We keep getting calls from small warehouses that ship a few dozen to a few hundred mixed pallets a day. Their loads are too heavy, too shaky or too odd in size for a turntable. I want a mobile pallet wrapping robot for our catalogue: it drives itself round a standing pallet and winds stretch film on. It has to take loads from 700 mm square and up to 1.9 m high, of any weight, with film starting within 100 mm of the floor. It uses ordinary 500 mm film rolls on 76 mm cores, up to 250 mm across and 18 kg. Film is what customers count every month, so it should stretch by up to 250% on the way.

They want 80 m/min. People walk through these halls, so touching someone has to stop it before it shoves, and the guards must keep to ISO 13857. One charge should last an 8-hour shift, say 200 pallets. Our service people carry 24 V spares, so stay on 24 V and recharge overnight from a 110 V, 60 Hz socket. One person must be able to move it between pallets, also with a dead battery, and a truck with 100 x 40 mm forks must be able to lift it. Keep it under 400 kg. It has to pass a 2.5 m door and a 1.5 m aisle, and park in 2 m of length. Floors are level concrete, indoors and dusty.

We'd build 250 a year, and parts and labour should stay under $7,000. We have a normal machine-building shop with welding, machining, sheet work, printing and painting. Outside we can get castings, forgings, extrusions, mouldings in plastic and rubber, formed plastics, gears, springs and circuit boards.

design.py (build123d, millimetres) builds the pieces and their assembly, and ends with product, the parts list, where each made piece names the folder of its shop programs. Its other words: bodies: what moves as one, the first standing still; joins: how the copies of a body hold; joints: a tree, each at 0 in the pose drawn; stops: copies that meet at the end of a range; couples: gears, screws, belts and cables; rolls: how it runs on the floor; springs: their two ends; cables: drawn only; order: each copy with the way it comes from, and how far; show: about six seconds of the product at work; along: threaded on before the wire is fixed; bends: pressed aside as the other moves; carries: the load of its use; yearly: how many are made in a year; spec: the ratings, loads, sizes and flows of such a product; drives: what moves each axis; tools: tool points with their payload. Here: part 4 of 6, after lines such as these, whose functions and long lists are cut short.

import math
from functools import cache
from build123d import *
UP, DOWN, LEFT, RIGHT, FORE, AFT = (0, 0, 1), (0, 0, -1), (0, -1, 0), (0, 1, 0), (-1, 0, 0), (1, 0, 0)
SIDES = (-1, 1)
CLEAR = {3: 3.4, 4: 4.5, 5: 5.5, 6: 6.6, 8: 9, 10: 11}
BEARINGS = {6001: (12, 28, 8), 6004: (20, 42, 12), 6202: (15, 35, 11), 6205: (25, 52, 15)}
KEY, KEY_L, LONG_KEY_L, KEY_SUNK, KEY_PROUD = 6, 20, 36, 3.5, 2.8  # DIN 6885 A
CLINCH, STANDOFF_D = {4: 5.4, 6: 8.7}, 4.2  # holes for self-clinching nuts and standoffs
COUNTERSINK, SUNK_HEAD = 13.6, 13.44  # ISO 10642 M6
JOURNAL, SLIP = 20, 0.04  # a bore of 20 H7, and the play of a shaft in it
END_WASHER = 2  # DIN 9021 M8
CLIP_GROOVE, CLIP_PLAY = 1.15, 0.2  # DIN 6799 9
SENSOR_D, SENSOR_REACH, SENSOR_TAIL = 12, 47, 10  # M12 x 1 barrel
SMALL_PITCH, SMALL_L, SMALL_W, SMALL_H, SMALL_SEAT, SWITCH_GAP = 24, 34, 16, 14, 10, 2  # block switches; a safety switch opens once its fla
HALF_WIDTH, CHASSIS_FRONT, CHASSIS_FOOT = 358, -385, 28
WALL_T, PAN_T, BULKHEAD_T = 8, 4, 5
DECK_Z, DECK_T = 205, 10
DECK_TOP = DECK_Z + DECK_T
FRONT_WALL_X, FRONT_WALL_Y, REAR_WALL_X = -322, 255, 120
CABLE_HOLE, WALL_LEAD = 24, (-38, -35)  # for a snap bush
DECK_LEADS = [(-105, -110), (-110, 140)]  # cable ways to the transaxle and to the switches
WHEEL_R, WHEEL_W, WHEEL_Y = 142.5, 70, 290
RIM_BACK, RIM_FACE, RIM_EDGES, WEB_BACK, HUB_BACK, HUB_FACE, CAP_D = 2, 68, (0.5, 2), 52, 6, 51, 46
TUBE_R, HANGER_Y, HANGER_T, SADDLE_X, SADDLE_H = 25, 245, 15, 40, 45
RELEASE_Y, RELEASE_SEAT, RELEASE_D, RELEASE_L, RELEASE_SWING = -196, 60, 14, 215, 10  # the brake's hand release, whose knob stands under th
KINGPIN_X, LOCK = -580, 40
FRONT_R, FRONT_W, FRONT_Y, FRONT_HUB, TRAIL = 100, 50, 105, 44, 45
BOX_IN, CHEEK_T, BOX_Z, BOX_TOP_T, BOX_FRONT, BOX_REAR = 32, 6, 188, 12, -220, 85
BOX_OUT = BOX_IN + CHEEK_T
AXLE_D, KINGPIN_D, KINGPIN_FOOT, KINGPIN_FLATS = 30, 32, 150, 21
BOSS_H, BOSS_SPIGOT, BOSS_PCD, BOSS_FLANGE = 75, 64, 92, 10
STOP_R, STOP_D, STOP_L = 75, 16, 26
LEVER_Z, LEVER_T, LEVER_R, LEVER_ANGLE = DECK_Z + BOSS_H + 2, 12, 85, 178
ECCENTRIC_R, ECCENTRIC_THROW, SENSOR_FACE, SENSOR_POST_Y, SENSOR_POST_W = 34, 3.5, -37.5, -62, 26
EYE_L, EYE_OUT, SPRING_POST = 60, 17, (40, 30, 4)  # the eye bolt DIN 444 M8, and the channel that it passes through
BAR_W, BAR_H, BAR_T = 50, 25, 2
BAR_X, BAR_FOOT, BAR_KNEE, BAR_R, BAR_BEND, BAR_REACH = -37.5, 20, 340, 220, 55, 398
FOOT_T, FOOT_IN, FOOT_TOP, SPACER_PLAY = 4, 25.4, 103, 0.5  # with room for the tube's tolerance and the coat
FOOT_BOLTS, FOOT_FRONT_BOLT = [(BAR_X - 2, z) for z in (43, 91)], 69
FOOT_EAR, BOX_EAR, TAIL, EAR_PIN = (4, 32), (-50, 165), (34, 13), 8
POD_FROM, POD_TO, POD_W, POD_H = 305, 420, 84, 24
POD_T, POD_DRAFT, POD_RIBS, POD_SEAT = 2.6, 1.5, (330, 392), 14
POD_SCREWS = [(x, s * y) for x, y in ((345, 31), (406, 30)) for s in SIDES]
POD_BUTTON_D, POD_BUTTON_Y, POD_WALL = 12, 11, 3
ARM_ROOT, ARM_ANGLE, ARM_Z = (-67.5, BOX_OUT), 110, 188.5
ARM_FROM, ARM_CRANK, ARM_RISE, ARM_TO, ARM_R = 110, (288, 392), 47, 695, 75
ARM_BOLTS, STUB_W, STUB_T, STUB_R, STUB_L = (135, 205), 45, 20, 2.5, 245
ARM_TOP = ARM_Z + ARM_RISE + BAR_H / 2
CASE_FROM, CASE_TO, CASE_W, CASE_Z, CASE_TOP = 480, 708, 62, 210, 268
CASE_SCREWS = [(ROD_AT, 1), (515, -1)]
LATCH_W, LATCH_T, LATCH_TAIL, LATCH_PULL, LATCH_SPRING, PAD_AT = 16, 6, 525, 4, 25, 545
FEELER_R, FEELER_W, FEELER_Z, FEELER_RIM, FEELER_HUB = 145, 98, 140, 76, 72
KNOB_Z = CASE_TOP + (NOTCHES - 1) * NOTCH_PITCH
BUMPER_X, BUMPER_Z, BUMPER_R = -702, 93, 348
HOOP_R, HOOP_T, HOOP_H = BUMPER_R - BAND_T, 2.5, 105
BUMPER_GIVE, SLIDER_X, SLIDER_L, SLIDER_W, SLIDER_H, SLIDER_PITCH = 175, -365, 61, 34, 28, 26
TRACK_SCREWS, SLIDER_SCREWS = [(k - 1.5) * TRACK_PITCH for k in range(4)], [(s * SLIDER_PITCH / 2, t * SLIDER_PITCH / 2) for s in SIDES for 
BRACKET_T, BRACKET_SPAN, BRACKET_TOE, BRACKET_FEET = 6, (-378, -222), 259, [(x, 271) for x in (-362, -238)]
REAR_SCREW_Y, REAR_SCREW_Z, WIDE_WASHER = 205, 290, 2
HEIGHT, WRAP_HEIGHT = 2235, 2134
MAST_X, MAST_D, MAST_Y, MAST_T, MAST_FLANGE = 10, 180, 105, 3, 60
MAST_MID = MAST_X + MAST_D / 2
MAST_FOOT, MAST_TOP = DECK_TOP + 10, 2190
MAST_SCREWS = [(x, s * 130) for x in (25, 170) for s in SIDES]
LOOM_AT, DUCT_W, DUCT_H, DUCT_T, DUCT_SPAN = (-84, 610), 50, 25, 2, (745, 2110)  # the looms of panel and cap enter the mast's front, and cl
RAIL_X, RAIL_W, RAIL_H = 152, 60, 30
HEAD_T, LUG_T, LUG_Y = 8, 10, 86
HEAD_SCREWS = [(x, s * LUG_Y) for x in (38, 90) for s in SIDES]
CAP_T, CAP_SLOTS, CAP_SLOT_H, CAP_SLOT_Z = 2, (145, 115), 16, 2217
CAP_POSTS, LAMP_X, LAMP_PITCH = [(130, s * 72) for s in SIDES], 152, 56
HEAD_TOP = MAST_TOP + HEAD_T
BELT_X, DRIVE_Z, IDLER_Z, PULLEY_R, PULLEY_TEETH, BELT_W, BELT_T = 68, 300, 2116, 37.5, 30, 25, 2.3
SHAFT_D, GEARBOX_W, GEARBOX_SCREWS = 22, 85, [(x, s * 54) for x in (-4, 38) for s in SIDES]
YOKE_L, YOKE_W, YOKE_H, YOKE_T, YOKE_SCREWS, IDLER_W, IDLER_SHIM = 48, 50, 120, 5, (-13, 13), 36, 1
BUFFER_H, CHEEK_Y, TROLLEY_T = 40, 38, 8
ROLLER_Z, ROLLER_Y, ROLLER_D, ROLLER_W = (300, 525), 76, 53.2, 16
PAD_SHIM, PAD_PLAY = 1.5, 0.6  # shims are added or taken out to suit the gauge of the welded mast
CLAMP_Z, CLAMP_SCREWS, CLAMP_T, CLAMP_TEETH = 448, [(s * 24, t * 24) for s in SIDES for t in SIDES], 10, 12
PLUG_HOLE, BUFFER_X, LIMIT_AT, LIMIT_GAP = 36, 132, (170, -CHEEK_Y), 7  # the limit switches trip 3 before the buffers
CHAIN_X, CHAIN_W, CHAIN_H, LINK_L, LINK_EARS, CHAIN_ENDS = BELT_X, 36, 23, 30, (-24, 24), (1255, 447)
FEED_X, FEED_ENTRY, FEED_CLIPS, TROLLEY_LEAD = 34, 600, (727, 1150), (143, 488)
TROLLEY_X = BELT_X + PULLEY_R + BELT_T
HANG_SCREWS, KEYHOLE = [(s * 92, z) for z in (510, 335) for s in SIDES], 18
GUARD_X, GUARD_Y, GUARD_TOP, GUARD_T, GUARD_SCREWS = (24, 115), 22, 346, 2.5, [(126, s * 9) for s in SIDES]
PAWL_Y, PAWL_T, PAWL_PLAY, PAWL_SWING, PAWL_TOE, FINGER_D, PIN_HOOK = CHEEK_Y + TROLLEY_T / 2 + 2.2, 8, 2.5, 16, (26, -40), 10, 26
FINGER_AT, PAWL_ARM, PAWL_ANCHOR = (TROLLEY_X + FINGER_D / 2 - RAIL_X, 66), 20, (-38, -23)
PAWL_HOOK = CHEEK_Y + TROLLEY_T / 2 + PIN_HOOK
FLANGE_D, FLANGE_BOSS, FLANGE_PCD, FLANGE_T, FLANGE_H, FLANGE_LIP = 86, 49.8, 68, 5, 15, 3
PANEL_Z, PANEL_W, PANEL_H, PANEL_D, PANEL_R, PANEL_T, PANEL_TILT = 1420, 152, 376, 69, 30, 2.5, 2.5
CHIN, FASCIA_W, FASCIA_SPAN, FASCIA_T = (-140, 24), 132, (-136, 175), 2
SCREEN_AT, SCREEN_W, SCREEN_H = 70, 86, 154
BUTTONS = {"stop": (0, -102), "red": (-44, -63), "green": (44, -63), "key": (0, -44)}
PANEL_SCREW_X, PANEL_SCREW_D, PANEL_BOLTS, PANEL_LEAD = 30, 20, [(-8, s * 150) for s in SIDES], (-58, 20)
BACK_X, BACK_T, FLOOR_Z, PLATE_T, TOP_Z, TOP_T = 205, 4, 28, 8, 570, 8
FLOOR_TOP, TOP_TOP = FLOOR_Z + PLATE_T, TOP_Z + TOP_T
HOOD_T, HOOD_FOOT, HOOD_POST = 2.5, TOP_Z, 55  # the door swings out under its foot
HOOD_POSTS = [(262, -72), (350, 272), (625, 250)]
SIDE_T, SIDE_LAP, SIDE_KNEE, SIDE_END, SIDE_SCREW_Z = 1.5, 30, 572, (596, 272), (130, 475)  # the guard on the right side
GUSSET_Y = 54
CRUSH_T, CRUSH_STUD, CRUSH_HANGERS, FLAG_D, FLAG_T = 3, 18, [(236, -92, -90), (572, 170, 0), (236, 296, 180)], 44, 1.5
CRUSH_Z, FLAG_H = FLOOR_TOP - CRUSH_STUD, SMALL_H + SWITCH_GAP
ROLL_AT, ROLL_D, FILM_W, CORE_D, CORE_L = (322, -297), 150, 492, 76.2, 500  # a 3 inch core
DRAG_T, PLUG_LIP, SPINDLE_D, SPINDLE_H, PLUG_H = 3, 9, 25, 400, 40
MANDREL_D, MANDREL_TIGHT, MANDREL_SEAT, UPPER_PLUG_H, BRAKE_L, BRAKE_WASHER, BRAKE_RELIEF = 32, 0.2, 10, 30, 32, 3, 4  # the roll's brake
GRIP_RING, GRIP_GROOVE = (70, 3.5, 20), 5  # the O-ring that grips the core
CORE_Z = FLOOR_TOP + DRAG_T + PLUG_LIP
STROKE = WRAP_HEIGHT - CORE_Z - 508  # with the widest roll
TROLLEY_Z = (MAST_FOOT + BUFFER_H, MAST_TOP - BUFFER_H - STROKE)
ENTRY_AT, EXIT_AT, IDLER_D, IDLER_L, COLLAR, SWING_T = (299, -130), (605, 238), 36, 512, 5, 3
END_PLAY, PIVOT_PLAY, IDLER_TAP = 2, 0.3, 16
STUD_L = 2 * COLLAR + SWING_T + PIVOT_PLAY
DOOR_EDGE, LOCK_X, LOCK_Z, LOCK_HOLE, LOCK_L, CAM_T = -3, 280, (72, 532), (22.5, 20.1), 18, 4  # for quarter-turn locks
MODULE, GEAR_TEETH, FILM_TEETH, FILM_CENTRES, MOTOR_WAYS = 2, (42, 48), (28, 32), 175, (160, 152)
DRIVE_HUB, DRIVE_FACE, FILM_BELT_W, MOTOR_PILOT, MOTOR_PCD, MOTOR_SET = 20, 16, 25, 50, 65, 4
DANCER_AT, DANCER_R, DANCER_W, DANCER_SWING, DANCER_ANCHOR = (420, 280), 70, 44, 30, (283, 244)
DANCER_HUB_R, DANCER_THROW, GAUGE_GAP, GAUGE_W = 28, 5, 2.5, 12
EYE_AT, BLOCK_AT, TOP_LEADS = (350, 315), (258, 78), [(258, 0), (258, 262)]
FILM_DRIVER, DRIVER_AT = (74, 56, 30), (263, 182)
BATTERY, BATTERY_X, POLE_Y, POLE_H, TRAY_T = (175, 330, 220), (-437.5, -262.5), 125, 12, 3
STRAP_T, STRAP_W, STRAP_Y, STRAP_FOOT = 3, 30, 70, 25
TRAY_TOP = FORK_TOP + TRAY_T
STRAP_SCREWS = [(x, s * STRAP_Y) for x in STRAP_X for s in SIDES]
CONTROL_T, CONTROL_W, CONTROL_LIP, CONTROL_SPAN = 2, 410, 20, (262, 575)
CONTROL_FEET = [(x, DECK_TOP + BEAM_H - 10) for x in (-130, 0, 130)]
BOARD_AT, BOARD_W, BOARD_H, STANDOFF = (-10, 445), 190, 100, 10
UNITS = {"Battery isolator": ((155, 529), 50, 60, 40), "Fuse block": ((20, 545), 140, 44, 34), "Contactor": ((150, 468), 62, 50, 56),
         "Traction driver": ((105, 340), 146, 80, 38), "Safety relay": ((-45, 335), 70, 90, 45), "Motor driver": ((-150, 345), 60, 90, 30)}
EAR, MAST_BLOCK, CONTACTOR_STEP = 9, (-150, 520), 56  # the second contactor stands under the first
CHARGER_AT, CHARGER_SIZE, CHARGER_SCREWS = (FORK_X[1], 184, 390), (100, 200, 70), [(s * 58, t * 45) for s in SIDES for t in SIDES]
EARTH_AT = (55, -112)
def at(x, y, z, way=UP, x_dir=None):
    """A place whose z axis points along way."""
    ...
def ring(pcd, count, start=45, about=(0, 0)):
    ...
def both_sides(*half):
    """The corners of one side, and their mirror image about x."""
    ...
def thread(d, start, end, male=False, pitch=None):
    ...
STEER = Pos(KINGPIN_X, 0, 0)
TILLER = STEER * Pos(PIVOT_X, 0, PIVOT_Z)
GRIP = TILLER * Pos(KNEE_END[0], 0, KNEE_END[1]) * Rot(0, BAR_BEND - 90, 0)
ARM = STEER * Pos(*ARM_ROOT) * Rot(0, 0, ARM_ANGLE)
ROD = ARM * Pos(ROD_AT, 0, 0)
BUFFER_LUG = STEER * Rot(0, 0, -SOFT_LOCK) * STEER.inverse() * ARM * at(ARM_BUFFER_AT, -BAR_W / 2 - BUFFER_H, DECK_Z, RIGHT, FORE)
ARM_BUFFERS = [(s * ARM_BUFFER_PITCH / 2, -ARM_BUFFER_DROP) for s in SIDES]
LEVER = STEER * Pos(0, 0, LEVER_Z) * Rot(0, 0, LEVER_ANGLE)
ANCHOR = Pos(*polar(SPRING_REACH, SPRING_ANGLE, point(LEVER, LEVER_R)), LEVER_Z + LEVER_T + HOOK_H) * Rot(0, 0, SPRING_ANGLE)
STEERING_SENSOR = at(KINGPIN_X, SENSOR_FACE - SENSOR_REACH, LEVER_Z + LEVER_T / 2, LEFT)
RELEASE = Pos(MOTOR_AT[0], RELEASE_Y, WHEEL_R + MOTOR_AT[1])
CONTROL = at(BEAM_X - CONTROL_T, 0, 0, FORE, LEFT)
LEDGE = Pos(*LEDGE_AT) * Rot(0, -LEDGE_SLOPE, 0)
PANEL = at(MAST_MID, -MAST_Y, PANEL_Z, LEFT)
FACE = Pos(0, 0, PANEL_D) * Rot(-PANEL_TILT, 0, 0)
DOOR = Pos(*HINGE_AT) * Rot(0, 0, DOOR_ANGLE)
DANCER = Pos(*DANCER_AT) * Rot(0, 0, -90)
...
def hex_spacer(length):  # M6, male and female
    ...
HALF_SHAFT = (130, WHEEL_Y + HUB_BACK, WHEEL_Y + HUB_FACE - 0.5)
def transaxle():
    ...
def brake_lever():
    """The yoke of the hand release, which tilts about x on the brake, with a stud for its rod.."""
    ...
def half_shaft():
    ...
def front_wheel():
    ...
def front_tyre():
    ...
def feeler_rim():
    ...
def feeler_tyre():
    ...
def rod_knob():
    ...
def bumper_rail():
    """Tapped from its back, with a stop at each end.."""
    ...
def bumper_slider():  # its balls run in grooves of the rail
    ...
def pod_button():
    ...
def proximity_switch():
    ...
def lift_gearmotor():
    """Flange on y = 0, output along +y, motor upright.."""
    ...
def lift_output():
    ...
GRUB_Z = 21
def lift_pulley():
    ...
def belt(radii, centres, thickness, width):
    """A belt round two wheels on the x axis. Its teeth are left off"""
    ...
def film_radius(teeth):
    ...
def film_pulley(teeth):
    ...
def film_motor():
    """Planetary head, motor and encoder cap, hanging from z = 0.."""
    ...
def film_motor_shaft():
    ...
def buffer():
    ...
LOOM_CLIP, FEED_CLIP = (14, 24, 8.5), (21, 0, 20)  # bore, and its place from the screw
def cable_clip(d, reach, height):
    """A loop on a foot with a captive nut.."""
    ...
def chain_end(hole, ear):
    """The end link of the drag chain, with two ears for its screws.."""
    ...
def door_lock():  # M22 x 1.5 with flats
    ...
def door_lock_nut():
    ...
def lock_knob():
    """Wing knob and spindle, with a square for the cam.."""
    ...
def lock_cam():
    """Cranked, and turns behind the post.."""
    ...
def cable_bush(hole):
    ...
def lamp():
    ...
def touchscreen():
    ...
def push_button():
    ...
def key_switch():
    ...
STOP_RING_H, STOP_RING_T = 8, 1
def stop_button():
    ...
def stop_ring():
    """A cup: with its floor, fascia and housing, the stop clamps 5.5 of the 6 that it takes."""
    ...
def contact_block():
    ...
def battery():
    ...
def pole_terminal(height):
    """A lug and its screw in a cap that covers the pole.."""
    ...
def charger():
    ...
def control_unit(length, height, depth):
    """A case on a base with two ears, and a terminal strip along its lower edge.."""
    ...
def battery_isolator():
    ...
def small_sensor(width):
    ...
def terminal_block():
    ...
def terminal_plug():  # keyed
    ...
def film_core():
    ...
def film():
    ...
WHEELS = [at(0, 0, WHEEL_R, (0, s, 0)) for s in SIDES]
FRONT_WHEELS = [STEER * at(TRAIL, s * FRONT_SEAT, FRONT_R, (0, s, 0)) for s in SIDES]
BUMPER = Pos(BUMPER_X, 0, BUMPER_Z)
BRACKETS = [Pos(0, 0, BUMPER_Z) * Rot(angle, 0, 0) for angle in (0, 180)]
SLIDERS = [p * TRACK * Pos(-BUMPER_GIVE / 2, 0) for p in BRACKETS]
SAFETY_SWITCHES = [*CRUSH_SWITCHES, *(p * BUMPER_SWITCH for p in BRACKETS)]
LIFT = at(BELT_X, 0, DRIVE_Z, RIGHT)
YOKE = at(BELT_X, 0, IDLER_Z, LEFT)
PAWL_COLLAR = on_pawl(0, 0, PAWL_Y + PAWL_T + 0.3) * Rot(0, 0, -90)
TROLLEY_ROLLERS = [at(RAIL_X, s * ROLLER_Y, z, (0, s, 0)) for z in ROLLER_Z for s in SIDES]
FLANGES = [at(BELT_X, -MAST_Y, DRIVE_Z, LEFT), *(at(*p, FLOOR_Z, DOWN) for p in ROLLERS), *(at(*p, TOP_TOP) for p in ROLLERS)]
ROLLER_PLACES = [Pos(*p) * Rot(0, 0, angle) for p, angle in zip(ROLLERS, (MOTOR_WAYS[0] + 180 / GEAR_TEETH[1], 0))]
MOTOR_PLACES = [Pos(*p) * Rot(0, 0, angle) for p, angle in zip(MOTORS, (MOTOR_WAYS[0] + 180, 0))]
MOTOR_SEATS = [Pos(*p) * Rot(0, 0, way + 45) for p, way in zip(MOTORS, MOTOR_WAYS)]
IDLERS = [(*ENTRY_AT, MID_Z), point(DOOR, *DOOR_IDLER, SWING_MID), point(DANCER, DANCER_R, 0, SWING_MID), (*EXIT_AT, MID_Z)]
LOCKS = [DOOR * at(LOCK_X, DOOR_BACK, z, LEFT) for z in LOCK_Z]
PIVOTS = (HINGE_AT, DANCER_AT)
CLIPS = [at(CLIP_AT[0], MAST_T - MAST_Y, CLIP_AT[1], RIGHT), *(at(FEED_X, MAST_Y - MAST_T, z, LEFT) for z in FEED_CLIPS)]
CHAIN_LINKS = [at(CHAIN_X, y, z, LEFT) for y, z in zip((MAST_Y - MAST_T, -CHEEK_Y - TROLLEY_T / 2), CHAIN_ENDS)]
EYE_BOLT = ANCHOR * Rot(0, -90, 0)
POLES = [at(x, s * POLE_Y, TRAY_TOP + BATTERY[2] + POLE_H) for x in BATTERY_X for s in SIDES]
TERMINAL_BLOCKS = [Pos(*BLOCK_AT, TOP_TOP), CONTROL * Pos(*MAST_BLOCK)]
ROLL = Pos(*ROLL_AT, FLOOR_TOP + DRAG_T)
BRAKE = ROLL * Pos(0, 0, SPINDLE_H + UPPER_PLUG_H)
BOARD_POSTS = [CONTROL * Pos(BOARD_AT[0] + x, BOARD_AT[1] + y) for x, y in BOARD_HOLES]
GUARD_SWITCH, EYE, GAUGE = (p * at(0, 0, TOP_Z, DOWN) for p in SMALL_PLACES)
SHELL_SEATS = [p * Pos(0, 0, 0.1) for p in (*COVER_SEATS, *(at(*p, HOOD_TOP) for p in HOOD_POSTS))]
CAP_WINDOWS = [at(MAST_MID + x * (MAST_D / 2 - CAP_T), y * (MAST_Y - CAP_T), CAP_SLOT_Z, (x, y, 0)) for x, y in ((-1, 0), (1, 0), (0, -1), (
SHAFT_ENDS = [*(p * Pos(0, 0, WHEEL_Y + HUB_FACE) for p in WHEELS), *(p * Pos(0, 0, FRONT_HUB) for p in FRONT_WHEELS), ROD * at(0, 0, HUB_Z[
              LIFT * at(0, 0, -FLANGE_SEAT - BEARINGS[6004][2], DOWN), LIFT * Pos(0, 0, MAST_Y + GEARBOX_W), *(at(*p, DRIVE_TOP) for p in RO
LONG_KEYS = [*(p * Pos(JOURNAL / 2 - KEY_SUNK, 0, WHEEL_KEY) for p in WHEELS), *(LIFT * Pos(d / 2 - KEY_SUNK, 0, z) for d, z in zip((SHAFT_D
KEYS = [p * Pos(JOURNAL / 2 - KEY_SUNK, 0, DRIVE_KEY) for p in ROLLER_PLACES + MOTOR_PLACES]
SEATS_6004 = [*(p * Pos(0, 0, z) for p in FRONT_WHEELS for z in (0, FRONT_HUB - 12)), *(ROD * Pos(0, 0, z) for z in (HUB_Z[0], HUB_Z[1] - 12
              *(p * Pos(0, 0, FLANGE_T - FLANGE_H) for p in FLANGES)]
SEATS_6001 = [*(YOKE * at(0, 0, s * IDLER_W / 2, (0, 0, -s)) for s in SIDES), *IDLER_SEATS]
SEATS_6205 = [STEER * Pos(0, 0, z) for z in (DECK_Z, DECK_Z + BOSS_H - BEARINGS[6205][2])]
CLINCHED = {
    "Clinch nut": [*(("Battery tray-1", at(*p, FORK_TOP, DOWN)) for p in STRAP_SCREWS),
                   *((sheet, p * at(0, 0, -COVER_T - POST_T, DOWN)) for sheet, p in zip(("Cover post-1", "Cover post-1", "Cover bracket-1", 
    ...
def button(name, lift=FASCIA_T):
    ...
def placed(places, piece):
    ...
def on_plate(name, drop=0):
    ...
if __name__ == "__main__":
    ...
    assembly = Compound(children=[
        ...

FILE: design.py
        Pos(0, 0, WHEEL_R) * transaxle(),  # Transaxle-1
        *placed(WHEELS, half_shaft()),  # Half shaft
        RELEASE * brake_lever(),  # Brake lever-1
        RELEASE * Pos(0, 0, RELEASE_SEAT) * make_release_rod(),  # Release rod-1
        *placed([Pos(0, s * HANGER_Y, WHEEL_R) for s in SIDES], make_axle_saddle()),  # Axle saddle
        *placed([at(t * SADDLE_X, s * HANGER_Y, WHEEL_R - SADDLE_H, DOWN) for s in SIDES for t in SIDES], cap_screw(8, 60)),  # Saddle screw
        *placed([p * Pos(0, 0, WHEEL_Y) for p in WHEELS], make_rear_rim()),  # Rear rim
        *placed([p * Pos(0, 0, WHEEL_Y) for p in WHEELS], make_rear_tyre()),  # Rear tyre
        *placed([p * Pos(0, 0, WHEEL_Y + RIM_FACE) for p in WHEELS], make_hub_cap()),  # Hub cap

        *placed([STEER * Pos(0, s * (BOX_IN + CHEEK_T / 2), 0) for s in SIDES], make_steering_cheek()),  # Steering cheek
        STEER * Pos(0, 0, BOX_Z) * make_steering_top(),  # Steering top-1
        STEER * Pos(0, 0, KINGPIN_FOOT) * make_kingpin_plate(),  # Kingpin plate-1
        STEER * Rot(0, 0, LEVER_ANGLE) * make_kingpin(),  # Kingpin-1
        STEER * at(TRAIL, 0, FRONT_R, RIGHT) * make_front_axle(),  # Front axle-1
        STEER * Pos(-STOP_R, 0, BOX_Z) * make_stop_pin(),  # Stop pin-1
        STEER * Pos(0, 0, DECK_Z) * make_kingpin_boss(),  # Kingpin boss-1
        *placed([STEER * Pos(*p, DECK_TOP + BOSS_FLANGE) for p in ring(BOSS_PCD, 4)], cap_screw(8, 20)),  # Boss screw
        STEER * Pos(0, 0, DECK_Z + BOSS_H) * washer(25.1, 33, 2),  # Kingpin shim-1
        SEATS_6205[0] * Pos(0, 0, BEARINGS[6205][2]) * washer(25.2, 32, BOSS_H - 2 * BEARINGS[6205][2]),  # Kingpin spacer-1
        LEVER * make_steering_lever(),  # Steering lever-1
        LEVER * Pos(0, 0, LEVER_T) * washer(21, 37, 3),  # Kingpin washer-1
        LEVER * Pos(0, 0, LEVER_T + 3) * nut(20),  # Kingpin nut-1
        LEVER * Pos(LEVER_R, 0, LEVER_T) * make_spring_pin(),  # Spring pin-1
        STEERING_SENSOR * proximity_switch(),  # Steering sensor-1
        EYE_BOLT * eye_bolt(),  # Eye bolt-1
        *placed([ANCHOR * at(EYE_OUT, 0, 0, FORE), ANCHOR * at(EYE_OUT + SPRING_POST[2], 0, 0, AFT)], nut(8, False)),  # Eye nut
        along(SPRINGS["Steering spring"][4]) * make_steering_spring(),  # Steering spring-1
        *placed(FRONT_WHEELS, front_wheel()),  # Front wheel
        *placed(FRONT_WHEELS, front_tyre()),  # Front tyre
        *placed([p * Pos(0, 0, 12) for p in FRONT_WHEELS], washer(20.2, 25, FRONT_HUB - 24)),  # Wheel spacer

        TILLER * make_tiller_foot(),  # Tiller foot-1
        TILLER * make_tiller_bar(),  # Tiller bar-1
        *placed([GRIP, GRIP * Rot(180, 0, 0)], make_grip_loop()),  # Grip loop
        GRIP * make_pod_top(),  # Pod top-1
        GRIP * Rot(180, 0, 0) * make_pod_bottom(),  # Pod bottom-1
        *placed([GRIP * at(*p, -POD_SEAT, DOWN) for p in POD_SCREWS], tapping_screw(3.5, 25)),  # Pod screw
        *placed([GRIP * at(POD_TO, s * POD_BUTTON_Y, 0, AFT) for s in SIDES], pod_button()),  # Drive button
        *placed([TILLER * at(x, -FOOT_IN - FOOT_T, z, LEFT) for x, z in FOOT_BOLTS], button_screw(8, 70)),  # Foot bolt
        *placed([TILLER * at(x, BAR_T - BAR_W / 2, z, RIGHT) for x, z in FOOT_BOLTS], washer(8.4, 12, BAR_W - 2 * BAR_T - SPACER_PLAY)),  # Foot spacer
        *placed([TILLER * at(x, FOOT_IN + FOOT_T, z, RIGHT) for x, z in FOOT_BOLTS], nut(8)),  # Lock nut
        TILLER * at(FOOT_FACE, 0, FOOT_FRONT_BOLT, FORE) * button_screw(6, 40),  # Foot front bolt-1
        TILLER * at(BAR_X + BAR_H / 2, 0, FOOT_FRONT_BOLT, AFT) * nut(6),  # Foot front nut-1
        TILLER * at(BAR_X - BAR_H / 2 + BAR_T, 0, FOOT_FRONT_BOLT, AFT) * washer(6.4, 10, BAR_H - 2 * BAR_T - SPACER_PLAY),  # Tube spacer-1
        *placed([TILLER * at(0, s * (FOOT_IN + FOOT_T), 0, (0, s, 0)) for s in SIDES], make_tiller_bush()),  # Tiller bush
        TILLER * at(0, 0, 0, LEFT) * make_tiller_pin(),  # Tiller pin-1
        *placed([p * at(0, s * (half + CLIP_PLAY), 0, (0, s, 0)) for p, half in ((TILLER, BOX_OUT), (Pos(BELT_X, 0, IDLER_Z), YOKE_W / 2)) for s in SIDES], e_clip()),  # E-clip
        TILLER * at(FOOT_EAR[0], 1 - FOOT_IN - FOOT_T, FOOT_EAR[1], RIGHT) * make_ear_pin(),  # Ear pin-1
        *placed([STEER * at(x, -BOX_OUT, z, RIGHT) for x, z in (TAIL_STOP, BOX_EAR)], make_cross_bar()),  # Cross bar
        along(SPRINGS["Tiller spring"][4]) * make_tiller_spring(),  # Tiller spring-1

        ARM * Pos(0, 0, ARM_Z) * make_arm_stub(),  # Arm stub-1
        ARM * Pos(0, 0, ARM_Z) * make_feeler_arm(),  # Feeler arm-1
        *placed([ARM * at(u, BAR_W / 2, ARM_Z, RIGHT) for u in ARM_BOLTS], button_screw(8, 16)),  # Arm screw
        ROD * Pos(0, 0, ARM_TOP) * make_rod_guide(),  # Rod guide-1
        ROD * make_feeler_rod(),  # Feeler rod-1
        *placed([ROD * Pos(0, 0, KNOB_Z), RELEASE * Pos(0, 0, RELEASE_SEAT + RELEASE_L)], rod_knob()),  # Rod knob
        ARM * make_latch_case(),  # Latch case-1
        *placed([ARM * at(u, s * CASE_W / 2, ARM_Z + ARM_RISE, (0, s, 0)) for u, s in CASE_SCREWS], tapping_screw(4.8, 13)),  # Case screw
        ARM * Pos(0, 0, ARM_TOP) * make_latch_bolt(),  # Latch bolt-1
        ARM * make_thumb_pad(),  # Thumb pad-1
        ARM * Pos(PAD_AT, 0, ARM_TOP + LATCH_T + 11) * cap_screw(5, 16),  # Pad screw-1
        along(SPRINGS["Latch spring"][4]) * make_latch_spring(),  # Latch spring-1
        ROD * Pos(0, 0, HUB_Z[0]) * feeler_rim(),  # Feeler rim-1
        ROD * Pos(0, 0, FEELER_Z) * feeler_tyre(),  # Feeler tyre-1
        ROD * Pos(0, 0, HUB_Z[0] + 12) * washer(20.2, 25, FEELER_HUB - 24),  # Feeler spacer-1

        BUMPER * make_bumper_hoop(),  # Bumper hoop-1
        BUMPER * make_bumper_band(),  # Bumper band-1
        *placed(BRACKETS, make_bumper_bracket()),  # Bumper bracket
        *placed([at(*p, CHASSIS_FOOT, DOWN) for p in both_sides(*BRACKET_FEET)], button_screw(8, 12)),  # Bumper screw
        *placed([p * BUMPER_PIN for p in BRACKETS], make_bumper_pin()),  # Bumper pin
        *placed([p * TRACK for p in BRACKETS], bumper_rail()),  # Bumper rail
        *placed([p * TRACK * at(x, 0, -BRACKET_T, DOWN) for p in BRACKETS for x in TRACK_SCREWS], cap_screw(5, 12)),  # Rail screw
        *placed(SLIDERS, bumper_slider()),  # Bumper slider
        *placed([p * Pos(*q, SLIDER_H + HOOP_T) for p in SLIDERS for q in SLIDER_SCREWS], button_screw(4, 8)),  # Slider screw
        *placed([p * Pos(0, 0, -BUMPER_Z) * along(SPRINGS["Bumper spring"][4]) for p in BRACKETS], make_bumper_spring()),  # Bumper spring

        Pos(0, 0, DECK_TOP) * make_mast_foot(),  # Mast foot-1
        Pos(0, -MAST_Y, 0) * make_left_mast(),  # Left mast-1
        Pos(0, MAST_Y, 0) * make_right_mast(),  # Right mast-1
        *placed([Pos(RAIL_X, s * (MAST_Y - MAST_T), MAST_FOOT) * Rot(0, 0, 90 + s * 90) for s in SIDES], make_guide_rail()),  # Guide rail
        *placed([Pos(0, 0, MAST_FOOT + k * WEB_L) for k in range(2)], make_mast_web()),  # Mast web
        *placed([Pos(0, s * LUG_Y, MAST_TOP) for s in SIDES], make_mast_lug()),  # Mast lug
        Pos(0, MAST_Y - MAST_FLANGE + PAWL_T, 0) * make_catch_rack(),  # Catch rack-1
        Pos(MAST_X + MAST_T + DUCT_W, MAST_T - MAST_Y + DUCT_H, DUCT_SPAN[0]) * Rot(0, 0, 180) * make_cable_duct(),  # Cable duct-1
        *placed([at(*p, MAST_FOOT) for p in MAST_SCREWS], cap_screw(10, 20)),  # Mast screw
        Pos(0, 0, MAST_TOP) * make_mast_head(),  # Mast head-1
        *placed([at(*p, HEAD_TOP) for p in HEAD_SCREWS], cap_screw(8, 20)),  # Head screw
        *placed([*(at(BUFFER_X, s * CHEEK_Y, z, way) for z, way in ((MAST_FOOT, UP), (MAST_TOP, DOWN)) for s in SIDES), *(BUFFER_LUG * Pos(*p) for p in ARM_BUFFERS)], buffer()),  # Buffer
        *placed([at(*LIMIT_AT, z + s * (LIMIT_GAP + SENSOR_REACH), (0, 0, s)) for s, z in zip(SIDES, (TROLLEY_Z[0], TROLLEY_Z[1] + STROKE))], proximity_switch()),  # Proximity switch
        *placed([*(at(*LIMIT_AT, z) for z in (MAST_FOOT, HEAD_TOP)), at(KINGPIN_X, SENSOR_POST_Y - WALL_T, STEERING_SENSOR.position.Z, LEFT)], nut(12, False)),  # Switch nut
        *placed(CLIPS[:1], cable_clip(*LOOM_CLIP)),  # Loom clip
        *placed(CLIPS[1:], cable_clip(*FEED_CLIP)),  # Chain clip
        *placed([p * at(0, 0, -MAST_T, DOWN) for p in CLIPS], button_screw(8, 10)),  # Clip screw
        CHAIN_LINKS[0] * chain_end(4, 8),  # Fixed chain end-1
        CHAIN_LINKS[1] * chain_end(CLEAR[4], 3),  # Moving chain end-1
        *placed([p * at(x, 0, z, way) for p, z, way in zip(CHAIN_LINKS, (-MAST_T, 3), (DOWN, UP)) for x in LINK_EARS], button_screw(4, 10)),  # Chain screw
        Pos(MAST_MID, 0, MAST_TOP) * make_mast_cap(),  # Mast cap-1
        *placed(CAP_WINDOWS, make_light_window()),  # Light window
        *placed([at(*p, HEAD_TOP) for p in CAP_POSTS], hex_spacer(HEIGHT - CAP_T - HEAD_TOP)),  # Cap spacer
        *placed([at(*p, HEIGHT) for p in CAP_POSTS], button_screw(6, 12)),  # Cap screw
        Pos(LAMP_X, 0, HEAD_TOP) * lamp(),  # Lamp-1
        *placed([at(LAMP_X + s * LAMP_PITCH / 2, 0, HEAD_TOP + 3) for s in SIDES], cap_screw(4, 10)),  # Lamp screw

        Pos(BELT_X, MAST_Y, DRIVE_Z) * lift_gearmotor(),  # Lift gearmotor-1
        LIFT * Pos(0, 0, MAST_Y) * lift_output(),  # Lift output-1
        *placed([at(BELT_X + x, MAST_Y + 8, DRIVE_Z + z, RIGHT) for x, z in GEARBOX_SCREWS], cap_screw(6, 16)),  # Gearmotor screw
        LIFT * make_lift_shaft(),  # Lift shaft-1
        LIFT * lift_pulley(),  # Lift pulley-1
        LIFT * at(SHAFT_D / 2 - KEY_SUNK + KEY + 8, 0, GRUB_Z, AFT) * set_screw(),  # Pulley set screw-1
        at(BELT_X, 0, DRIVE_Z, RIGHT, UP) * belt((PULLEY_R, PULLEY_R), IDLER_Z - DRIVE_Z, BELT_T, BELT_W),  # Lift belt-1
        Pos(BELT_X, 0, IDLER_Z) * make_idler_yoke(),  # Idler yoke-1
        YOKE * make_top_idler(),  # Top idler-1
        YOKE * make_yoke_pin(),  # Yoke pin-1
        *placed([YOKE * at(0, 0, s * IDLER_W / 2, (0, 0, s)) for s in SIDES], washer(12.1, 17, IDLER_SHIM)),  # Idler shim
        *placed([at(BELT_X + x, 0, IDLER_Z + YOKE_H / 2 - YOKE_T, DOWN) for x in YOKE_SCREWS], hex_bolt(45)),  # Tension screw
        *placed([at(BELT_X + x, 0, MAST_TOP, DOWN) for x in YOKE_SCREWS], nut(8, False)),  # Tension nut
        *placed([at(BELT_X + x, 0, HEAD_TOP) for x in YOKE_SCREWS], nut(8)),  # Tension lock nut
        Location() * make_pulley_guard(),  # Pulley guard-1
        *placed([at(*p, MAST_FOOT + 4) for p in GUARD_SCREWS], washer(4.3, 12, 1)),  # Guard washer
        *placed([at(*p, MAST_FOOT + 5) for p in GUARD_SCREWS], cap_screw(4, 12)),  # Guard screw
        *placed([Pos(0, s * CHEEK_Y, 0) for s in SIDES], make_trolley_cheek()),  # Trolley cheek
        *placed([at(RAIL_X, 0, z, RIGHT) for z in ROLLER_Z], make_trolley_axle()),  # Trolley axle
        Pos(TROLLEY_X, 0, CLAMP_Z) * make_belt_plate(),  # Belt plate-1
        Pos(TROLLEY_X - BELT_T, 0, CLAMP_Z) * make_belt_clamp(),  # Belt clamp-1
        *placed([at(TROLLEY_X + TROLLEY_T, y, CLAMP_Z + z, AFT) for y, z in CLAMP_SCREWS], cap_screw(6, 20)),  # Clamp screw
        Pos(BACK_X, 0, 0) * make_trolley_plate(),  # Trolley plate-1
        *placed(TROLLEY_ROLLERS, make_trolley_roller()),  # Trolley roller
        *placed([p * Pos(0, 0, ROLLER_END - ROLLER_Y) for p in TROLLEY_ROLLERS], washer(6.4, 20, PAD_SHIM)),  # Pad shim
        *placed([p * Pos(0, 0, ROLLER_END - ROLLER_Y + PAD_SHIM) for p in TROLLEY_ROLLERS], make_side_pad()),  # Side pad
        *placed([p * Pos(0, 0, ROLLER_END - ROLLER_Y + PAD_SHIM + 5) for p in TROLLEY_ROLLERS], button_screw(6, 16)),  # Roller screw
        on_pawl(0, 0, CHEEK_Y + TROLLEY_T / 2) * washer(20.1, 28, 2),  # Pawl shim-1
        PAWL * Pos(0, 0, -PAWL_Y - PAWL_T) * make_catch_pawl(),  # Catch pawl-1
        on_pawl(*FINGER_AT, 0) * make_catch_finger(),  # Catch finger-1
        PAWL_COLLAR * shaft_collar(),  # Pawl collar-1
        PAWL_COLLAR * at(JOURNAL / 2 + 8, 0, 7, AFT) * set_screw(),  # Collar screw-1
        along(SPRINGS["Catch spring"][4]) * make_catch_spring(),  # Catch spring-1

        *placed([at(REAR_WALL_X, WALL_LEAD[0], DECK_Z + WALL_LEAD[1], FORE), at(MAST_X, *LOOM_AT, FORE), at(*HEAD_LEAD, HEAD_TOP), PANEL * Pos(*PANEL_LEAD)], cable_bush(CABLE_HOLE)),  # Cable bush
        *placed([at(BACK_X + BACK_T, 0, TROLLEY_LEAD[1], AFT), at(TROLLEY_LEAD[0], -CHEEK_Y - TROLLEY_T / 2, TROLLEY_LEAD[1], LEFT), *(at(*p, TOP_TOP) for p in TOP_LEADS), *(at(*p, DECK_TOP) for p in DECK_LEADS), at(FEED_X, MAST_Y, FEED_ENTRY, RIGHT)], cable_bush(PLUG_HOLE)),  # Large cable bush
        PANEL * make_panel_bracket(),  # Panel bracket-1
        *placed([PANEL * Pos(*p, 2) for p in PANEL_BOLTS], button_screw(6, 10)),  # Bracket screw
        PANEL * make_panel_housing(),  # Panel housing-1
        *placed([PANEL * p * Pos(0, 0, 0.1) for p in PANEL_SCREWS], button_screw(4, 8)),  # Panel screw
        PANEL * FACE * make_fascia(),  # Fascia-1
        PANEL * FACE * Pos(0, SCREEN_AT, 0) * touchscreen(),  # Touchscreen-1
        button("stop", FASCIA_T + STOP_RING_T) * stop_button(),  # Emergency stop-1
        button("stop") * stop_ring(),  # Stop ring-1
        button("red") * push_button(),  # Red button-1
        button("green") * push_button(),  # Green button-1
        button("key") * key_switch(),  # Key switch-1
        *placed([button(name, -PANEL_T) for name in BUTTONS], contact_block()),  # Contact block

        Pos(0, 0, FLOOR_Z) * make_bottom_plate(),  # Bottom plate-1
        Pos(0, 0, TOP_Z) * make_top_plate(),  # Top plate-1
        Pos(BACK_X, 0, 0) * make_carriage_wall(),  # Carriage wall-1
        *placed([Pos(BACK_X + BACK_T, s * GUSSET_Y, 0) for s in SIDES], make_carriage_gusset()),  # Carriage gusset
        *placed([at(*p, FLOOR_Z) for p in STOP_PLACES], make_door_stop()),  # Door stop
        Pos(0, 0, CRUSH_Z) * make_crush_plate(),  # Crush plate-1
        *placed([p * Pos(0, 0, CRUSH_Z) for p in HANGERS], washer(6, CLINCH[6], CRUSH_STUD)),  # Crush stud

        *placed([p * Pos(0, 0, FLOOR_TOP) for p in HANGERS], washer(6.4, SMALL_W, FLAG_H)),  # Flag spacer
        *placed([p * Pos(0, 0, FLOOR_TOP + FLAG_H) for p in HANGERS], washer(6.4, FLAG_D, FLAG_T)),  # Flag washer
        *placed([p * Pos(0, 0, FLOOR_TOP + FLAG_H + FLAG_T) for p in HANGERS], button_screw(6, 30)),  # Flag screw
        *placed(POST_PLACES, make_carriage_post()),  # Carriage post
        Location() * make_side_guard(),  # Side guard-1
        *placed([p * Pos(0, 0, SIDE_T) for p in SIDE_SEATS], button_screw(6, 12)),  # Side screw
        *placed([at(*p, TOP_TOP) for p in TOP_SCREWS], button_screw(6, 20)),  # Top plate screw
        *placed([at(BACK_X + BACK_T, y, z, AFT) for y, z in HANG_SCREWS], washer(8.4, 16, 1.6)),  # Carriage washer
        *placed([at(BACK_X + BACK_T + 1.6, y, z, AFT) for y, z in HANG_SCREWS], cap_screw(8, 14)),  # Carriage screw
        Location() * make_hood(),  # Hood-1
        *placed([at(*p, TOP_TOP) for p in HOOD_POSTS], hex_spacer(HOOD_POST)),  # Hood spacer
        *placed([p * Pos(0, 0, WIDE_WASHER) for p in SHELL_SEATS[4:]], button_screw(6, 16)),  # Hood screw
        *placed(FLANGES, make_bearing_flange()),  # Bearing flange
        *placed([p * Pos(*q, FLANGE_T - (COUNTERSINK - SUNK_HEAD) / 2) for p in FLANGES for q in ring(FLANGE_PCD, 4)], sunk_screw(12)),  # Flange screw
        *placed(ROLLER_PLACES, make_lower_stub()),  # Lower stub
        *placed(ROLLER_PLACES, make_drive_stub()),  # Drive stub
        *placed([at(*p, MID_Z) for p in ROLLERS], make_stretch_tube()),  # Stretch tube
        *placed([at(*p, MID_Z) for p in ROLLERS], make_stretch_sleeve()),  # Stretch sleeve
        *placed([p * Pos(0, 0, TOP_Z) for p in MOTOR_SEATS], film_motor()),  # Film motor
        *placed(MOTOR_PLACES, film_motor_shaft()),  # Film motor shaft
        *placed([p * Pos(*q, TOP_TOP) for p in MOTOR_SEATS for q in ring(MOTOR_PCD, 4)], button_screw(6, 16)),  # Motor screw
        MOTOR_PLACES[0] * Pos(0, 0, DRIVE_FOOT) * make_motor_gear(),  # Motor gear-1
        ROLLER_PLACES[0] * Pos(0, 0, DRIVE_FOOT) * make_roller_gear(),  # Roller gear-1
        MOTOR_PLACES[1] * Pos(0, 0, DRIVE_FOOT) * film_pulley(FILM_TEETH[0]),  # Motor pulley-1
        ROLLER_PLACES[1] * Pos(0, 0, DRIVE_FOOT) * film_pulley(FILM_TEETH[1]),  # Roller pulley-1
        Pos(*ROLLERS[1], DRIVE_TOP - 1.5 - FILM_BELT_W / 2) * Rot(0, 0, MOTOR_WAYS[1]) * belt([film_radius(t) for t in FILM_TEETH[::-1]], FILM_CENTRES, 1.7, FILM_BELT_W),  # Film belt-1
        DOOR * make_door(),  # Door-1
        *placed(LOCKS, door_lock()),  # Door lock
        *placed(LOCKS, lock_knob()),  # Lock knob
        *placed([p * at(0, 0, -SWING_T, DOWN) for p in LOCKS], door_lock_nut()),  # Door lock nut
        *placed(LOCKS, lock_cam()),  # Lock cam
        *placed([p * at(0, 0, -LOCK_L - 0.1 - CAM_T, DOWN) for p in LOCKS], button_screw(6, 12)),  # Cam screw
        DANCER * make_dancer(),  # Dancer-1
        *placed([DANCER * Pos(DANCER_R, 0, SWING_Z[1]), Pos(*DANCER_ANCHOR, TOP_TOP), on_pawl(*PAWL_ANCHOR, PAWL_HOOK - PIN_HOOK)], make_hook_pin()),  # Hook pin
        along(SPRINGS["Dancer spring"][4]) * make_dancer_spring(),  # Dancer spring-1
        *placed([at(*p, z, DOWN) for p in PIVOTS for z in (FLOOR_TOP + STUD_L, TOP_Z)], make_pivot_stud()),  # Pivot stud
        *placed([at(*p, FLOOR_TOP) for p in PIVOTS], washer(12.2, 20, COLLAR)),  # Pivot ring
        *placed([at(*p, z, way) for p in PIVOTS for z, way in ((FLOOR_Z, DOWN), (TOP_TOP, UP))], button_screw(6, 16)),  # Stud screw
        *placed([at(*p) for p in IDLERS], make_idler_tube()),  # Idler tube
        *placed([at(*p) for p in IDLERS], make_idler_spindle()),  # Idler spindle
        *placed([at(*p, z) for p in (ENTRY_AT, EXIT_AT) for z in (FLOOR_TOP, TOP_Z - SPACER_H)], make_idler_spacer()),  # Idler spacer
        *placed([at(*p, z, way) for p in (ENTRY_AT, EXIT_AT) for z, way in ((FLOOR_Z, DOWN), (TOP_TOP, UP))], button_screw(6, 30)),  # Spacer screw
        *placed([at(*IDLERS[1][:2], SWING_Z[0], DOWN), at(*IDLERS[1][:2], SWING_Z[1]), at(*IDLERS[2][:2], SWING_Z[0], DOWN)], button_screw(6, 12)),  # Idler screw
        GUARD_SWITCH * small_sensor(SMALL_W),  # Door switch-1
        EYE * small_sensor(18),  # Photocell-1
        GAUGE * small_sensor(GAUGE_W),  # Dancer sensor-1
        *placed(SAFETY_SWITCHES, small_sensor(SMALL_W)),  # Safety switch
        *placed([p * Pos(s * SMALL_PITCH / 2, 0, SMALL_SEAT) for p in (GUARD_SWITCH, EYE, GAUGE, *SAFETY_SWITCHES) for s in SIDES], cap_screw(4, 16)),  # Sensor screw
        *placed(TERMINAL_BLOCKS, terminal_block()),  # Terminal block
        *placed(TERMINAL_BLOCKS, terminal_plug()),  # Terminal plug
        DRIVER * control_unit(*FILM_DRIVER),  # Film driver-1
        *placed([at(*p, TOP_TOP + 3) for p in TERMINAL_SCREWS], cap_screw(4, 10)),  # Terminal screw
        Pos(*ROLL_AT, FLOOR_TOP) * make_drag_disc(),  # Drag disc-1
        ROLL * make_roll_spindle(),  # Roll spindle-1
        at(*ROLL_AT, FLOOR_Z, DOWN) * button_screw(10, 30),  # Spindle screw-1
        ROLL * make_lower_plug(),  # Lower plug-1
        ROLL * Pos(0, 0, GRIP_RING[2]) * o_ring(*GRIP_RING[:2]),  # Grip ring-1
        ROLL * Pos(0, 0, PLUG_H - MANDREL_SEAT) * make_roll_tube(),  # Roll tube-1
        ROLL * Pos(0, 0, SPINDLE_H) * make_upper_plug(),  # Upper plug-1
        BRAKE * washer(21, 37, BRAKE_WASHER),  # Thrust washer-1
        along(SPRINGS["Brake spring"][4]) * make_brake_spring(),  # Brake spring-1
        BRAKE * Pos(0, 0, BRAKE_WASHER + BRAKE_L) * washer(13, 37, BRAKE_WASHER),  # Brake washer-1
        BRAKE * Pos(0, 0, 2 * BRAKE_WASHER + BRAKE_L) * brake_nut(),  # Brake nut-1
        Pos(*ROLL_AT, CORE_Z) * film_core(),  # Film core-1
        Pos(*ROLL_AT, CORE_Z + (CORE_L - FILM_W) / 2) * film(),  # Film-1

        *placed(SEATS_6004, inner_ring(6004)),  # Inner ring 6004
        *placed(SEATS_6004, outer_ring(6004)),  # Outer ring 6004
        *placed(SEATS_6001, inner_ring(6001)),  # Inner ring 6001
        *placed(SEATS_6001, outer_ring(6001)),  # Outer ring 6001
        *placed(TROLLEY_ROLLERS, inner_ring(6202)),  # Inner ring 6202
        *placed(TROLLEY_ROLLERS, outer_ring(6202)),  # Outer ring 6202
        *placed(SEATS_6205, inner_ring(6205)),  # Inner ring 6205
        *placed(SEATS_6205, outer_ring(6205)),  # Outer ring 6205
        *placed(LONG_KEYS, parallel_key(LONG_KEY_L)),  # Long key
        *placed(KEYS, parallel_key(KEY_L)),  # Key
        *placed([place for _, place in CLINCHED["Clinch nut"]], clinch_nut(6)),  # Clinch nut
        *placed([place for _, place in CLINCHED["Small clinch nut"]], clinch_nut(4)),  # Small clinch nut
        *placed(SHAFT_ENDS, washer(8.4, 24, END_WASHER)),  # End washer
        *placed([p * Pos(0, 0, END_WASHER) for p in SHAFT_ENDS], button_screw(8, 16)),  # End screw

        *placed([Pos(x, 0, TRAY_TOP) for x in BATTERY_X], battery()),  # Battery
        POLES[0] * pole_terminal(30),  # Pole fuse-1
        *placed(POLES[1:], pole_terminal(14)),  # Pole terminal
        *placed([Pos(0, s * STRAP_Y, TRAY_TOP) for s in SIDES], make_battery_strap()),  # Battery strap
        *placed([at(*p, TRAY_TOP + STRAP_T) for p in STRAP_SCREWS], cap_screw(6, 10)),  # Strap screw
        CHARGER * charger(),  # Charger-1
        *placed([CHARGER * Pos(*p, 3) for p in CHARGER_SCREWS], cap_screw(4, 8)),  # Charger screw
        CHARGER * Pos(*EARTH_AT) * washer(4.3, 8, 0.5),  # Earth washer-1
        CHARGER * Pos(*EARTH_AT, 0.5) * cap_screw(4, 6),  # Earth screw-1
        CONTROL * make_control_plate(),  # Control plate-1
        *placed([CONTROL * Pos(*p) for p in CONTROL_FEET], button_screw(6, 10)),  # Control plate screw
        CONTROL * Pos(*UNITS["Battery isolator"][0]) * battery_isolator(),  # Battery isolator-1
        on_plate("Fuse block"),  # Fuse block-1
        on_plate("Contactor"),  # Contactor-1
        on_plate("Contactor", CONTACTOR_STEP),  # Contactor-2
        on_plate("Traction driver"),  # Traction driver-1
        on_plate("Safety relay"),  # Safety relay-1
        on_plate("Motor driver"),  # Motor driver-1
        *placed([CONTROL * Pos(*p, 3) for p in UNIT_SCREWS], cap_screw(4, 8)),  # Unit screw
        *placed([p * Pos(0, 0, -CONTROL_T) for p in BOARD_POSTS], washer(3, STANDOFF_D, CONTROL_T + STANDOFF)),  # Standoff
        CONTROL * Pos(*BOARD_AT, STANDOFF) * make_control_board(),  # Control board-1
        *placed([p * Pos(0, 0, STANDOFF + 1.6) for p in BOARD_POSTS], cap_screw(3, 6)),  # Board screw

        Location() * make_cover(),  # Cover-1
        *placed([*SHELL_SEATS, *(at(*p, TOP_TOP + HOOD_POST) for p in HOOD_POSTS)], washer(6.6, 22, WIDE_WASHER)),  # Wide washer
        *placed([p * Pos(0, 0, WIDE_WASHER) for p in SHELL_SEATS[:4]], button_screw(6, 14)),  # Cover screw
        LEDGE * Pos(0, 0, 0.1) * make_lid(),  # Lid-1
    ])


# ======================================================================== The product
S235, S355, DC01, C45, FREE = "mild steel S235", "structural steel S355", "steel DC01", "steel C45", "free-cutting steel 11SMnPb30"
ALU, ALU_SHEET, POM, BRONZE = "aluminium 6061-T6", "aluminium 5052-H32", "acetal (POM)", "phosphor bronze"
BLACK, GREY, BLUE, ZINC = "#1e1e20 paint", "#46484a paint", "#0a4fb4 paint", "zinc steel"


def made(material, finish, *names, **more):
    return {name: {"folder": name.lower().replace(" ", "_"), "material": material, "finish": finish, **more} for name in names}


def standard(size, *names, **more):
    return {name: {"bought": size, **more} for name in names}


def unit(name, sold_as, finish, grams, *threads, **more):
    return {name: {"bought": sold_as, "finish": finish, "grams": grams, **({"threads": list(threads)} if threads else {}), **more}}


def copies(name, *numbers):
    """copies("Key", 3) is Key-1 to Key-3; copies("Key", 2, 4) is Key-2 to Key-4."""
    return [f"{name}-{k}" for k in range(numbers[0] if len(numbers) > 1 else 1, numbers[-1] + 1)]


def ones(*names):
    return [f"{name}-1" for name in names]


def rings(size, k):
    return [f"Inner ring {size}-{k}", f"Outer ring {size}-{k}"]


def end_fixing(*numbers):
    return [f"End {part}-{k}" for k in numbers for part in ("washer", "screw")]


def axial(d, start, end, **more):
    return thread(d, (0, 0, start), (0, 0, end), **more)


TRANSAXLE = "transaxle gear motor 24 V 500 W 2850 rpm, 32:1 with differential, encoder, and spring brake 4 N m with latching hand release and its switch"
GUIDE = "profile rail guide size 15, sealed and corrosion-protected, rail 250 with end stops, one block"
WORM_DRIVE = "worm gear motor 24 V 120 W 2000 rpm, self-locking 150:1, brake and encoder"
FILM_DRIVE = "planetary gear motor 24 V 350 W 3000 rpm, 7:1, encoder"
QUARTER_TURN = "quarter-turn lock with wing knob and friction ring"
CASTOR, FEELER = "wheel 200 x 50, polyurethane on cast iron", "pneumatic wheel 290 x 98 on a pressed rim"
OPERATOR = axial(22, 0, -24, male=True, pitch=1.5)

PIECES = {
    **made(S235, BLACK, "Deck", "Side plate", "Nose rail", "Floor pan", "Front wall", "Rear wall", "Front fork tube", "Rear fork tube", "Battery tray", "Cover post", "Cover bracket", "Axle hanger",
           "Cross beam", "Spring post", "Sensor post", "Buffer lug", "Charger plate", "Bumper bracket", "Steering cheek", "Steering top", "Kingpin plate", "Steering lever", "Arm stub", "Mast cap"),
    **made("spring steel", BLACK, "Bumper hoop"),
    **made(S235, "#303133 paint", "Tiller foot", "Grip loop", "Rod guide"),
    **made(S355, "#303133 paint", "Tiller bar", "Feeler arm"),
    **made(S355, BLACK, "Kingpin", "Front axle", "Spring pin", "Bumper pin", "Stop pin", "Cross bar", "Ear pin", "Trolley axle"),
    **made(S355, GREY, "Catch rack"),
    **made(S235, GREY, "Mast foot", "Left mast", "Right mast", "Guide rail", "Mast web", "Mast lug", "Cable duct"),
    **made(S235, BLACK, "Belt clamp", "Trolley plate"),
    **made(S235, BLACK, "Trolley cheek", threads=[thread(6, *((RAIL_X + PAWL_ANCHOR[0], s * TROLLEY_T / 2, ROLLER_Z[0] + PAWL_ANCHOR[1]) for s in SIDES))]),
    **made(ALU_SHEET, BLUE, "Bottom plate", "Carriage wall", "Carriage gusset", "Carriage post", "Door", "Side guard"),
    **made(ALU_SHEET, BLACK, "Crush plate"),
    **made(ALU, BLUE, "Door stop"),
    **made(ALU, "aluminium", "Top plate", threads=[thread(6, (*DANCER_ANCHOR, TOP_T), (*DANCER_ANCHOR, 0))]),
    **made(S235, ZINC, "Axle saddle", "Kingpin boss", "Mast head", "Idler yoke", "Belt plate", "Battery strap", "Control plate", "Panel bracket", "Dancer"),
    **made(S355, ZINC, "Lower stub", "Drive stub", "Catch pawl", "Catch finger"),
    **made(C45, ZINC, "Lift shaft", "Tiller pin", "Yoke pin"),
    **made(C45, ZINC, "Roll spindle", threads=[axial(12, *BRAKE_THREAD, male=True)]),
    **made(C45, "chrome", "Feeler rod"),
    **made(C45, "blackened steel", "Motor gear", "Roller gear"),
    **made(FREE, ZINC, "Idler spacer", "Release rod"),
    **made(FREE, ZINC, "Hook pin", threads=[axial(6, -12, -1.5, male=True)]),
    **made(ALU, "aluminium", "Idler spindle", threads=[axial(6, s * SPINDLE_L / 2, s * (SPINDLE_L / 2 - IDLER_TAP)) for s in SIDES]),
    **made("stainless steel 304", "stainless steel", "Drag disc", "Latch bolt"),
    **made(ALU, "aluminium", "Bearing flange", "Top idler", "Idler tube", "Stretch tube", "Roll tube", "Hub cap"),
    **made("aluminium A356", "aluminium", "Rear rim"),
    **made(BRONZE, "bronze", "Tiller bush", "Side pad"),
    **made("brass C360", "brass", "Pivot stud"),
    **made(POM, "white plastic", "Trolley roller"),
    **made(POM, "black plastic", "Lower plug", "Upper plug"),
    **made("spring steel", ZINC, *SPRINGS),
    **made("rubber NR", "black rubber", "Rear tyre"),
    **made("rubber EPDM", "#333335 rubber", "Bumper band"),
    **made("rubber NBR", "#c8702a rubber", "Stretch sleeve"),
    **made("ABS", "#0560dc plastic", "Cover"),
    **made("ABS", "#141414 plastic", "Lid", "Hood"),
    **made("ABS", "#66665f plastic", "Panel housing"),
    **made("ABS", "#2a2a2c plastic", "Pod top", "Pod bottom", "Latch case"),
    **made("ASA", "#3c5cb4 plastic", "Thumb pad"),
    **made("ASA", "#e8b418 plastic", "Pulley guard"),
    **made("acrylic", "#060606 plastic", "Fascia"),
    **made("acrylic", "white plastic", "Light window"),
    **made("FR4", "green", "Control board"),

    # Screws in tapped metal have a locking patch (DIN 267-28), which these names can't say
    **standard("ISO4762 M8x60", "Saddle screw"), **standard("ISO4762 M10x20", "Mast screw"), **standard("ISO7380 M10x30", "Spindle screw"),
    **standard("ISO7380 M8x12", "Bumper screw"), **standard("ISO4017 M8x45", "Tension screw"),
    **standard("ISO4762 M8x20", "Boss screw", "Head screw"), **standard("ISO4762 M8x14", "Carriage screw"), **standard("ISO7089 M8", "Carriage washer"),
    **standard("ISO7380 M8x70", "Foot bolt", finish=ZINC), **standard("ISO7380 M8x16", "Arm screw", "End screw", finish=ZINC), **standard("ISO7380 M8x10", "Clip screw", finish=ZINC),
    **standard("ISO4762 M6x20", "Clamp screw"), **standard("ISO4762 M6x16", "Gearmotor screw"), **standard("ISO4762 M6x10", "Strap screw"),
    **standard("ISO7380 M6x40", "Foot front bolt", finish=ZINC), **standard("ISO7380 M6x30", "Spacer screw", "Flag screw"), **standard("ISO7380 M6x20", "Top plate screw"),
    **standard("ISO7380 M6x16", "Roller screw", "Motor screw", "Stud screw", "Hood screw"), **standard("ISO7380 M6x14", "Cover screw"), **standard("ISO10642 M6x12", "Flange screw"),
    **standard("ISO7380 M6x12", "Cap screw", "Idler screw", "Cam screw", "Side screw"), **standard("ISO7380 M6x10", "Bracket screw", "Control plate screw"), **standard("ISO4026 M6x8", "Pulley set screw", "Collar screw"),
    **standard("ISO4762 M5x16", "Pad screw"), **standard("ISO4762 M5x12", "Rail screw", finish=ZINC), **standard("TAPPING 4.8x13", "Case screw", finish=ZINC), **standard("ISO4762 M4x16", "Sensor screw"), **standard("ISO4762 M4x12", "Guard screw"),
    **standard("ISO4762 M4x10", "Lamp screw", "Terminal screw"), **standard("ISO4762 M4x8", "Charger screw", "Unit screw"), **standard("ISO4762 M4x6", "Earth screw"),
    **standard("ISO7380 M4x10", "Chain screw"), **standard("ISO7380 M4x8", "Panel screw", "Slider screw", finish=ZINC), **standard("ISO4762 M3x6", "Board screw"), **standard("TAPPING 3.5x25", "Pod screw"),
    **standard("ISO7040 M20", "Kingpin nut"), **standard("ISO7089 M20", "Kingpin washer", "Thrust washer"), **standard("ISO7040 M12", "Brake nut"), **standard("ISO7040 M8", "Lock nut", "Tension lock nut"), **standard("ISO7040 M6", "Foot front nut"),
    **standard("ISO4032 M8", "Tension nut", "Eye nut"), **standard("ISO4035 M12x1", "Switch nut"), **standard("DIN6799 9", "E-clip"), **standard("ORING 70x3.5", "Grip ring"),
    **standard("CLINCH M6", "Clinch nut"), **standard("CLINCH M4", "Small clinch nut"), **standard("STANDOFF M3x12", "Standoff"), **standard("STANDOFF M6x18", "Crush stud"),
    **{f"{part} ring {size}": {"bought": f"BEARING {size}"} for size in BEARINGS for part in ("Inner", "Outer")},
    **unit("Key", "parallel key DIN 6885 A 6 x 6 x 20", "steel", 5),
    **unit("Long key", "parallel key DIN 6885 A 6 x 6 x 36", "steel", 10),
    **unit("Foot spacer", "steel spacer 12 x 8.4 x 45.5", ZINC, 21),
    **unit("Wheel spacer", "steel spacer 25 x 20.2 x 20", ZINC, 27),
    **unit("Feeler spacer", "steel spacer 25 x 20.2 x 48", ZINC, 64),
    **unit("Kingpin spacer", "steel spacer 32 x 25.2 x 45", ZINC, 108),
    **unit("Tube spacer", "steel spacer 10 x 6.4 x 20.5", ZINC, 8),
    **unit("Pivot ring", "nylon spacer 20 x 12.2 x 5", "white plastic", 1),
    **unit("Cable bush", "nylon snap bush 24 x 19", "black plastic", 2),
    **unit("Large cable bush", "nylon snap bush 36 x 31", "black plastic", 3),
    **unit("Flag spacer", "steel spacer 16 x 6.4 x 16", ZINC, 21),
    **unit("Flag washer", "mudguard washer 6.4 x 44 x 1.5", ZINC, 18),
    **unit("Brake washer", "washer DIN 9021 13 x 37", ZINC, 22),
    **unit("Earth washer", "toothed washer DIN 6798 A 4.3", ZINC, 0.1),
    **unit("Pad shim", "laminated shim 6.4 x 20 x 1.5", "steel", 3),
    **unit("Eye bolt", "eye bolt DIN 444 LB M8 x 60", ZINC, 34, axial(8, -10, -EYE_L, male=True)),
    **unit("Wide washer", "washer DIN 440 6.6 x 22", "blackened steel", 5),
    **unit("Guard washer", "washer DIN 9021 4.3 x 12", ZINC, 1),
    **unit("Bumper rail", GUIDE, "steel", 380, *(thread(5, (x, 0, 0), (x, 0, 8)) for x in TRACK_SCREWS)),
    **unit("Bumper slider", GUIDE, "steel", 180, *(thread(4, (*p, SLIDER_H), (*p, SLIDER_H - 7)) for p in SLIDER_SCREWS)),
    **unit("Pawl shim", "shim ring 20 x 28 x 2", "steel", 5),
    **unit("Pawl collar", "shaft collar DIN 705 A 20", ZINC, 52, thread(6, (16, 0, 7), (JOURNAL / 2, 0, 7))),
    **unit("End washer", "washer DIN 9021 8.4 x 24", ZINC, 6),
    **unit("Kingpin shim", "shim ring 25 x 33 x 2", "steel", 6),
    **unit("Idler shim", "shim ring 12 x 17 x 1", "steel", 1),
    **unit("Cap spacer", "hexagon spacer M6 x 35", ZINC, 22, axial(6, 0, -8, male=True), axial(6, 35, 21)),
    **unit("Hood spacer", "hexagon spacer M6 x 55", ZINC, 36, axial(6, 0, -8, male=True), axial(6, HOOD_POST, HOOD_POST - 14)),
    **unit("Loom clip", "P-clip 14 mm with captive nut M8", "black plastic", 12, axial(8, 0, 8)),
    **unit("Chain clip", "cable clip 21 mm with captive nut M8", "black plastic", 13, axial(8, 0, 8)),
    **unit("Fixed chain end", "end link with captive nuts M4, for drag chain 36 x 23, R 63", "black plastic", 18, *(thread(4, (x, 0, 0), (x, 0, 8)) for x in LINK_EARS)),
    **unit("Moving chain end", "end link for drag chain 36 x 23, R 63", "black plastic", 14),
    **unit("Door lock", QUARTER_TURN, "chrome", 30, axial(22, 0, -LOCK_L, male=True, pitch=1.5)),
    **unit("Lock knob", QUARTER_TURN, "black plastic", 25, axial(6, -LOCK_L - CAM_T, 14 - LOCK_L - CAM_T)),
    **unit("Door lock nut", "thin nut M22 x 1.5", ZINC, 8, axial(22, 0, 4, pitch=1.5)),
    **unit("Lock cam", "cranked cam 45 with square hole 8", ZINC, 32),
    **unit("Buffer", "polyurethane rubber buffer 30 x 40, 80 Shore A, with stud M8", "black rubber", 45, axial(8, 0, -8, male=True)),
    **unit("Rod knob", "tapered knob 30 x 38 with stud M8", "black plastic", 35, axial(8, 0, -14, male=True)),

    **unit("Transaxle", TRANSAXLE, "aluminium", 14500),
    **unit("Half shaft", TRANSAXLE, "steel", 900, axial(8, HALF_SHAFT[2], HALF_SHAFT[2] - 20)),
    **unit("Brake lever", TRANSAXLE, ZINC, 80, axial(8, RELEASE_SEAT, RELEASE_SEAT + 14, male=True)),
    **unit("Front wheel", CASTOR, "#a8a8a8 paint", 2200),
    **unit("Front tyre", CASTOR, "#3c3c3a rubber", 880),
    **unit("Feeler rim", FEELER, "#c4d4dc paint", 1000),
    **unit("Feeler tyre", FEELER, "black rubber", 1500),
    **unit("Lift gearmotor", WORM_DRIVE, "#8c9094 paint", 6200),
    **unit("Lift output", WORM_DRIVE, "steel", 400),
    **unit("Lift pulley", "toothed pulley HTD 30-8M-25, bore 22", "aluminium", 380, thread(6, (22, 0, GRUB_Z), (13.8, 0, GRUB_Z))),
    **unit("Lift belt", "toothed belt HTD 8M-25, steel cord, 3872 long", "black rubber", 620),
    **unit("Film motor", FILM_DRIVE, "#2c2c2e paint", 3400, *(thread(6, (*p, 0), (*p, -12)) for p in ring(MOTOR_PCD, 4))),
    **unit("Film motor shaft", FILM_DRIVE, "steel", 200, axial(8, DRIVE_TOP - 0.5, DRIVE_TOP - 20.5)),
    **unit("Motor pulley", "toothed pulley HTD 28-5M-25, bore 20", "aluminium", 100),
    **unit("Roller pulley", "toothed pulley HTD 32-5M-25, bore 20", "aluminium", 140),
    **unit("Film belt", "toothed belt HTD 500-5M-25", "black rubber", 50),

    **unit("Battery", "sealed lead-acid battery 12 V 110 Ah, M8 terminals", "#55585c plastic", 33000,
           *(thread(8, (0, s * POLE_Y, BATTERY[2] + POLE_H), (0, s * POLE_Y, BATTERY[2] - 2)) for s in SIDES)),
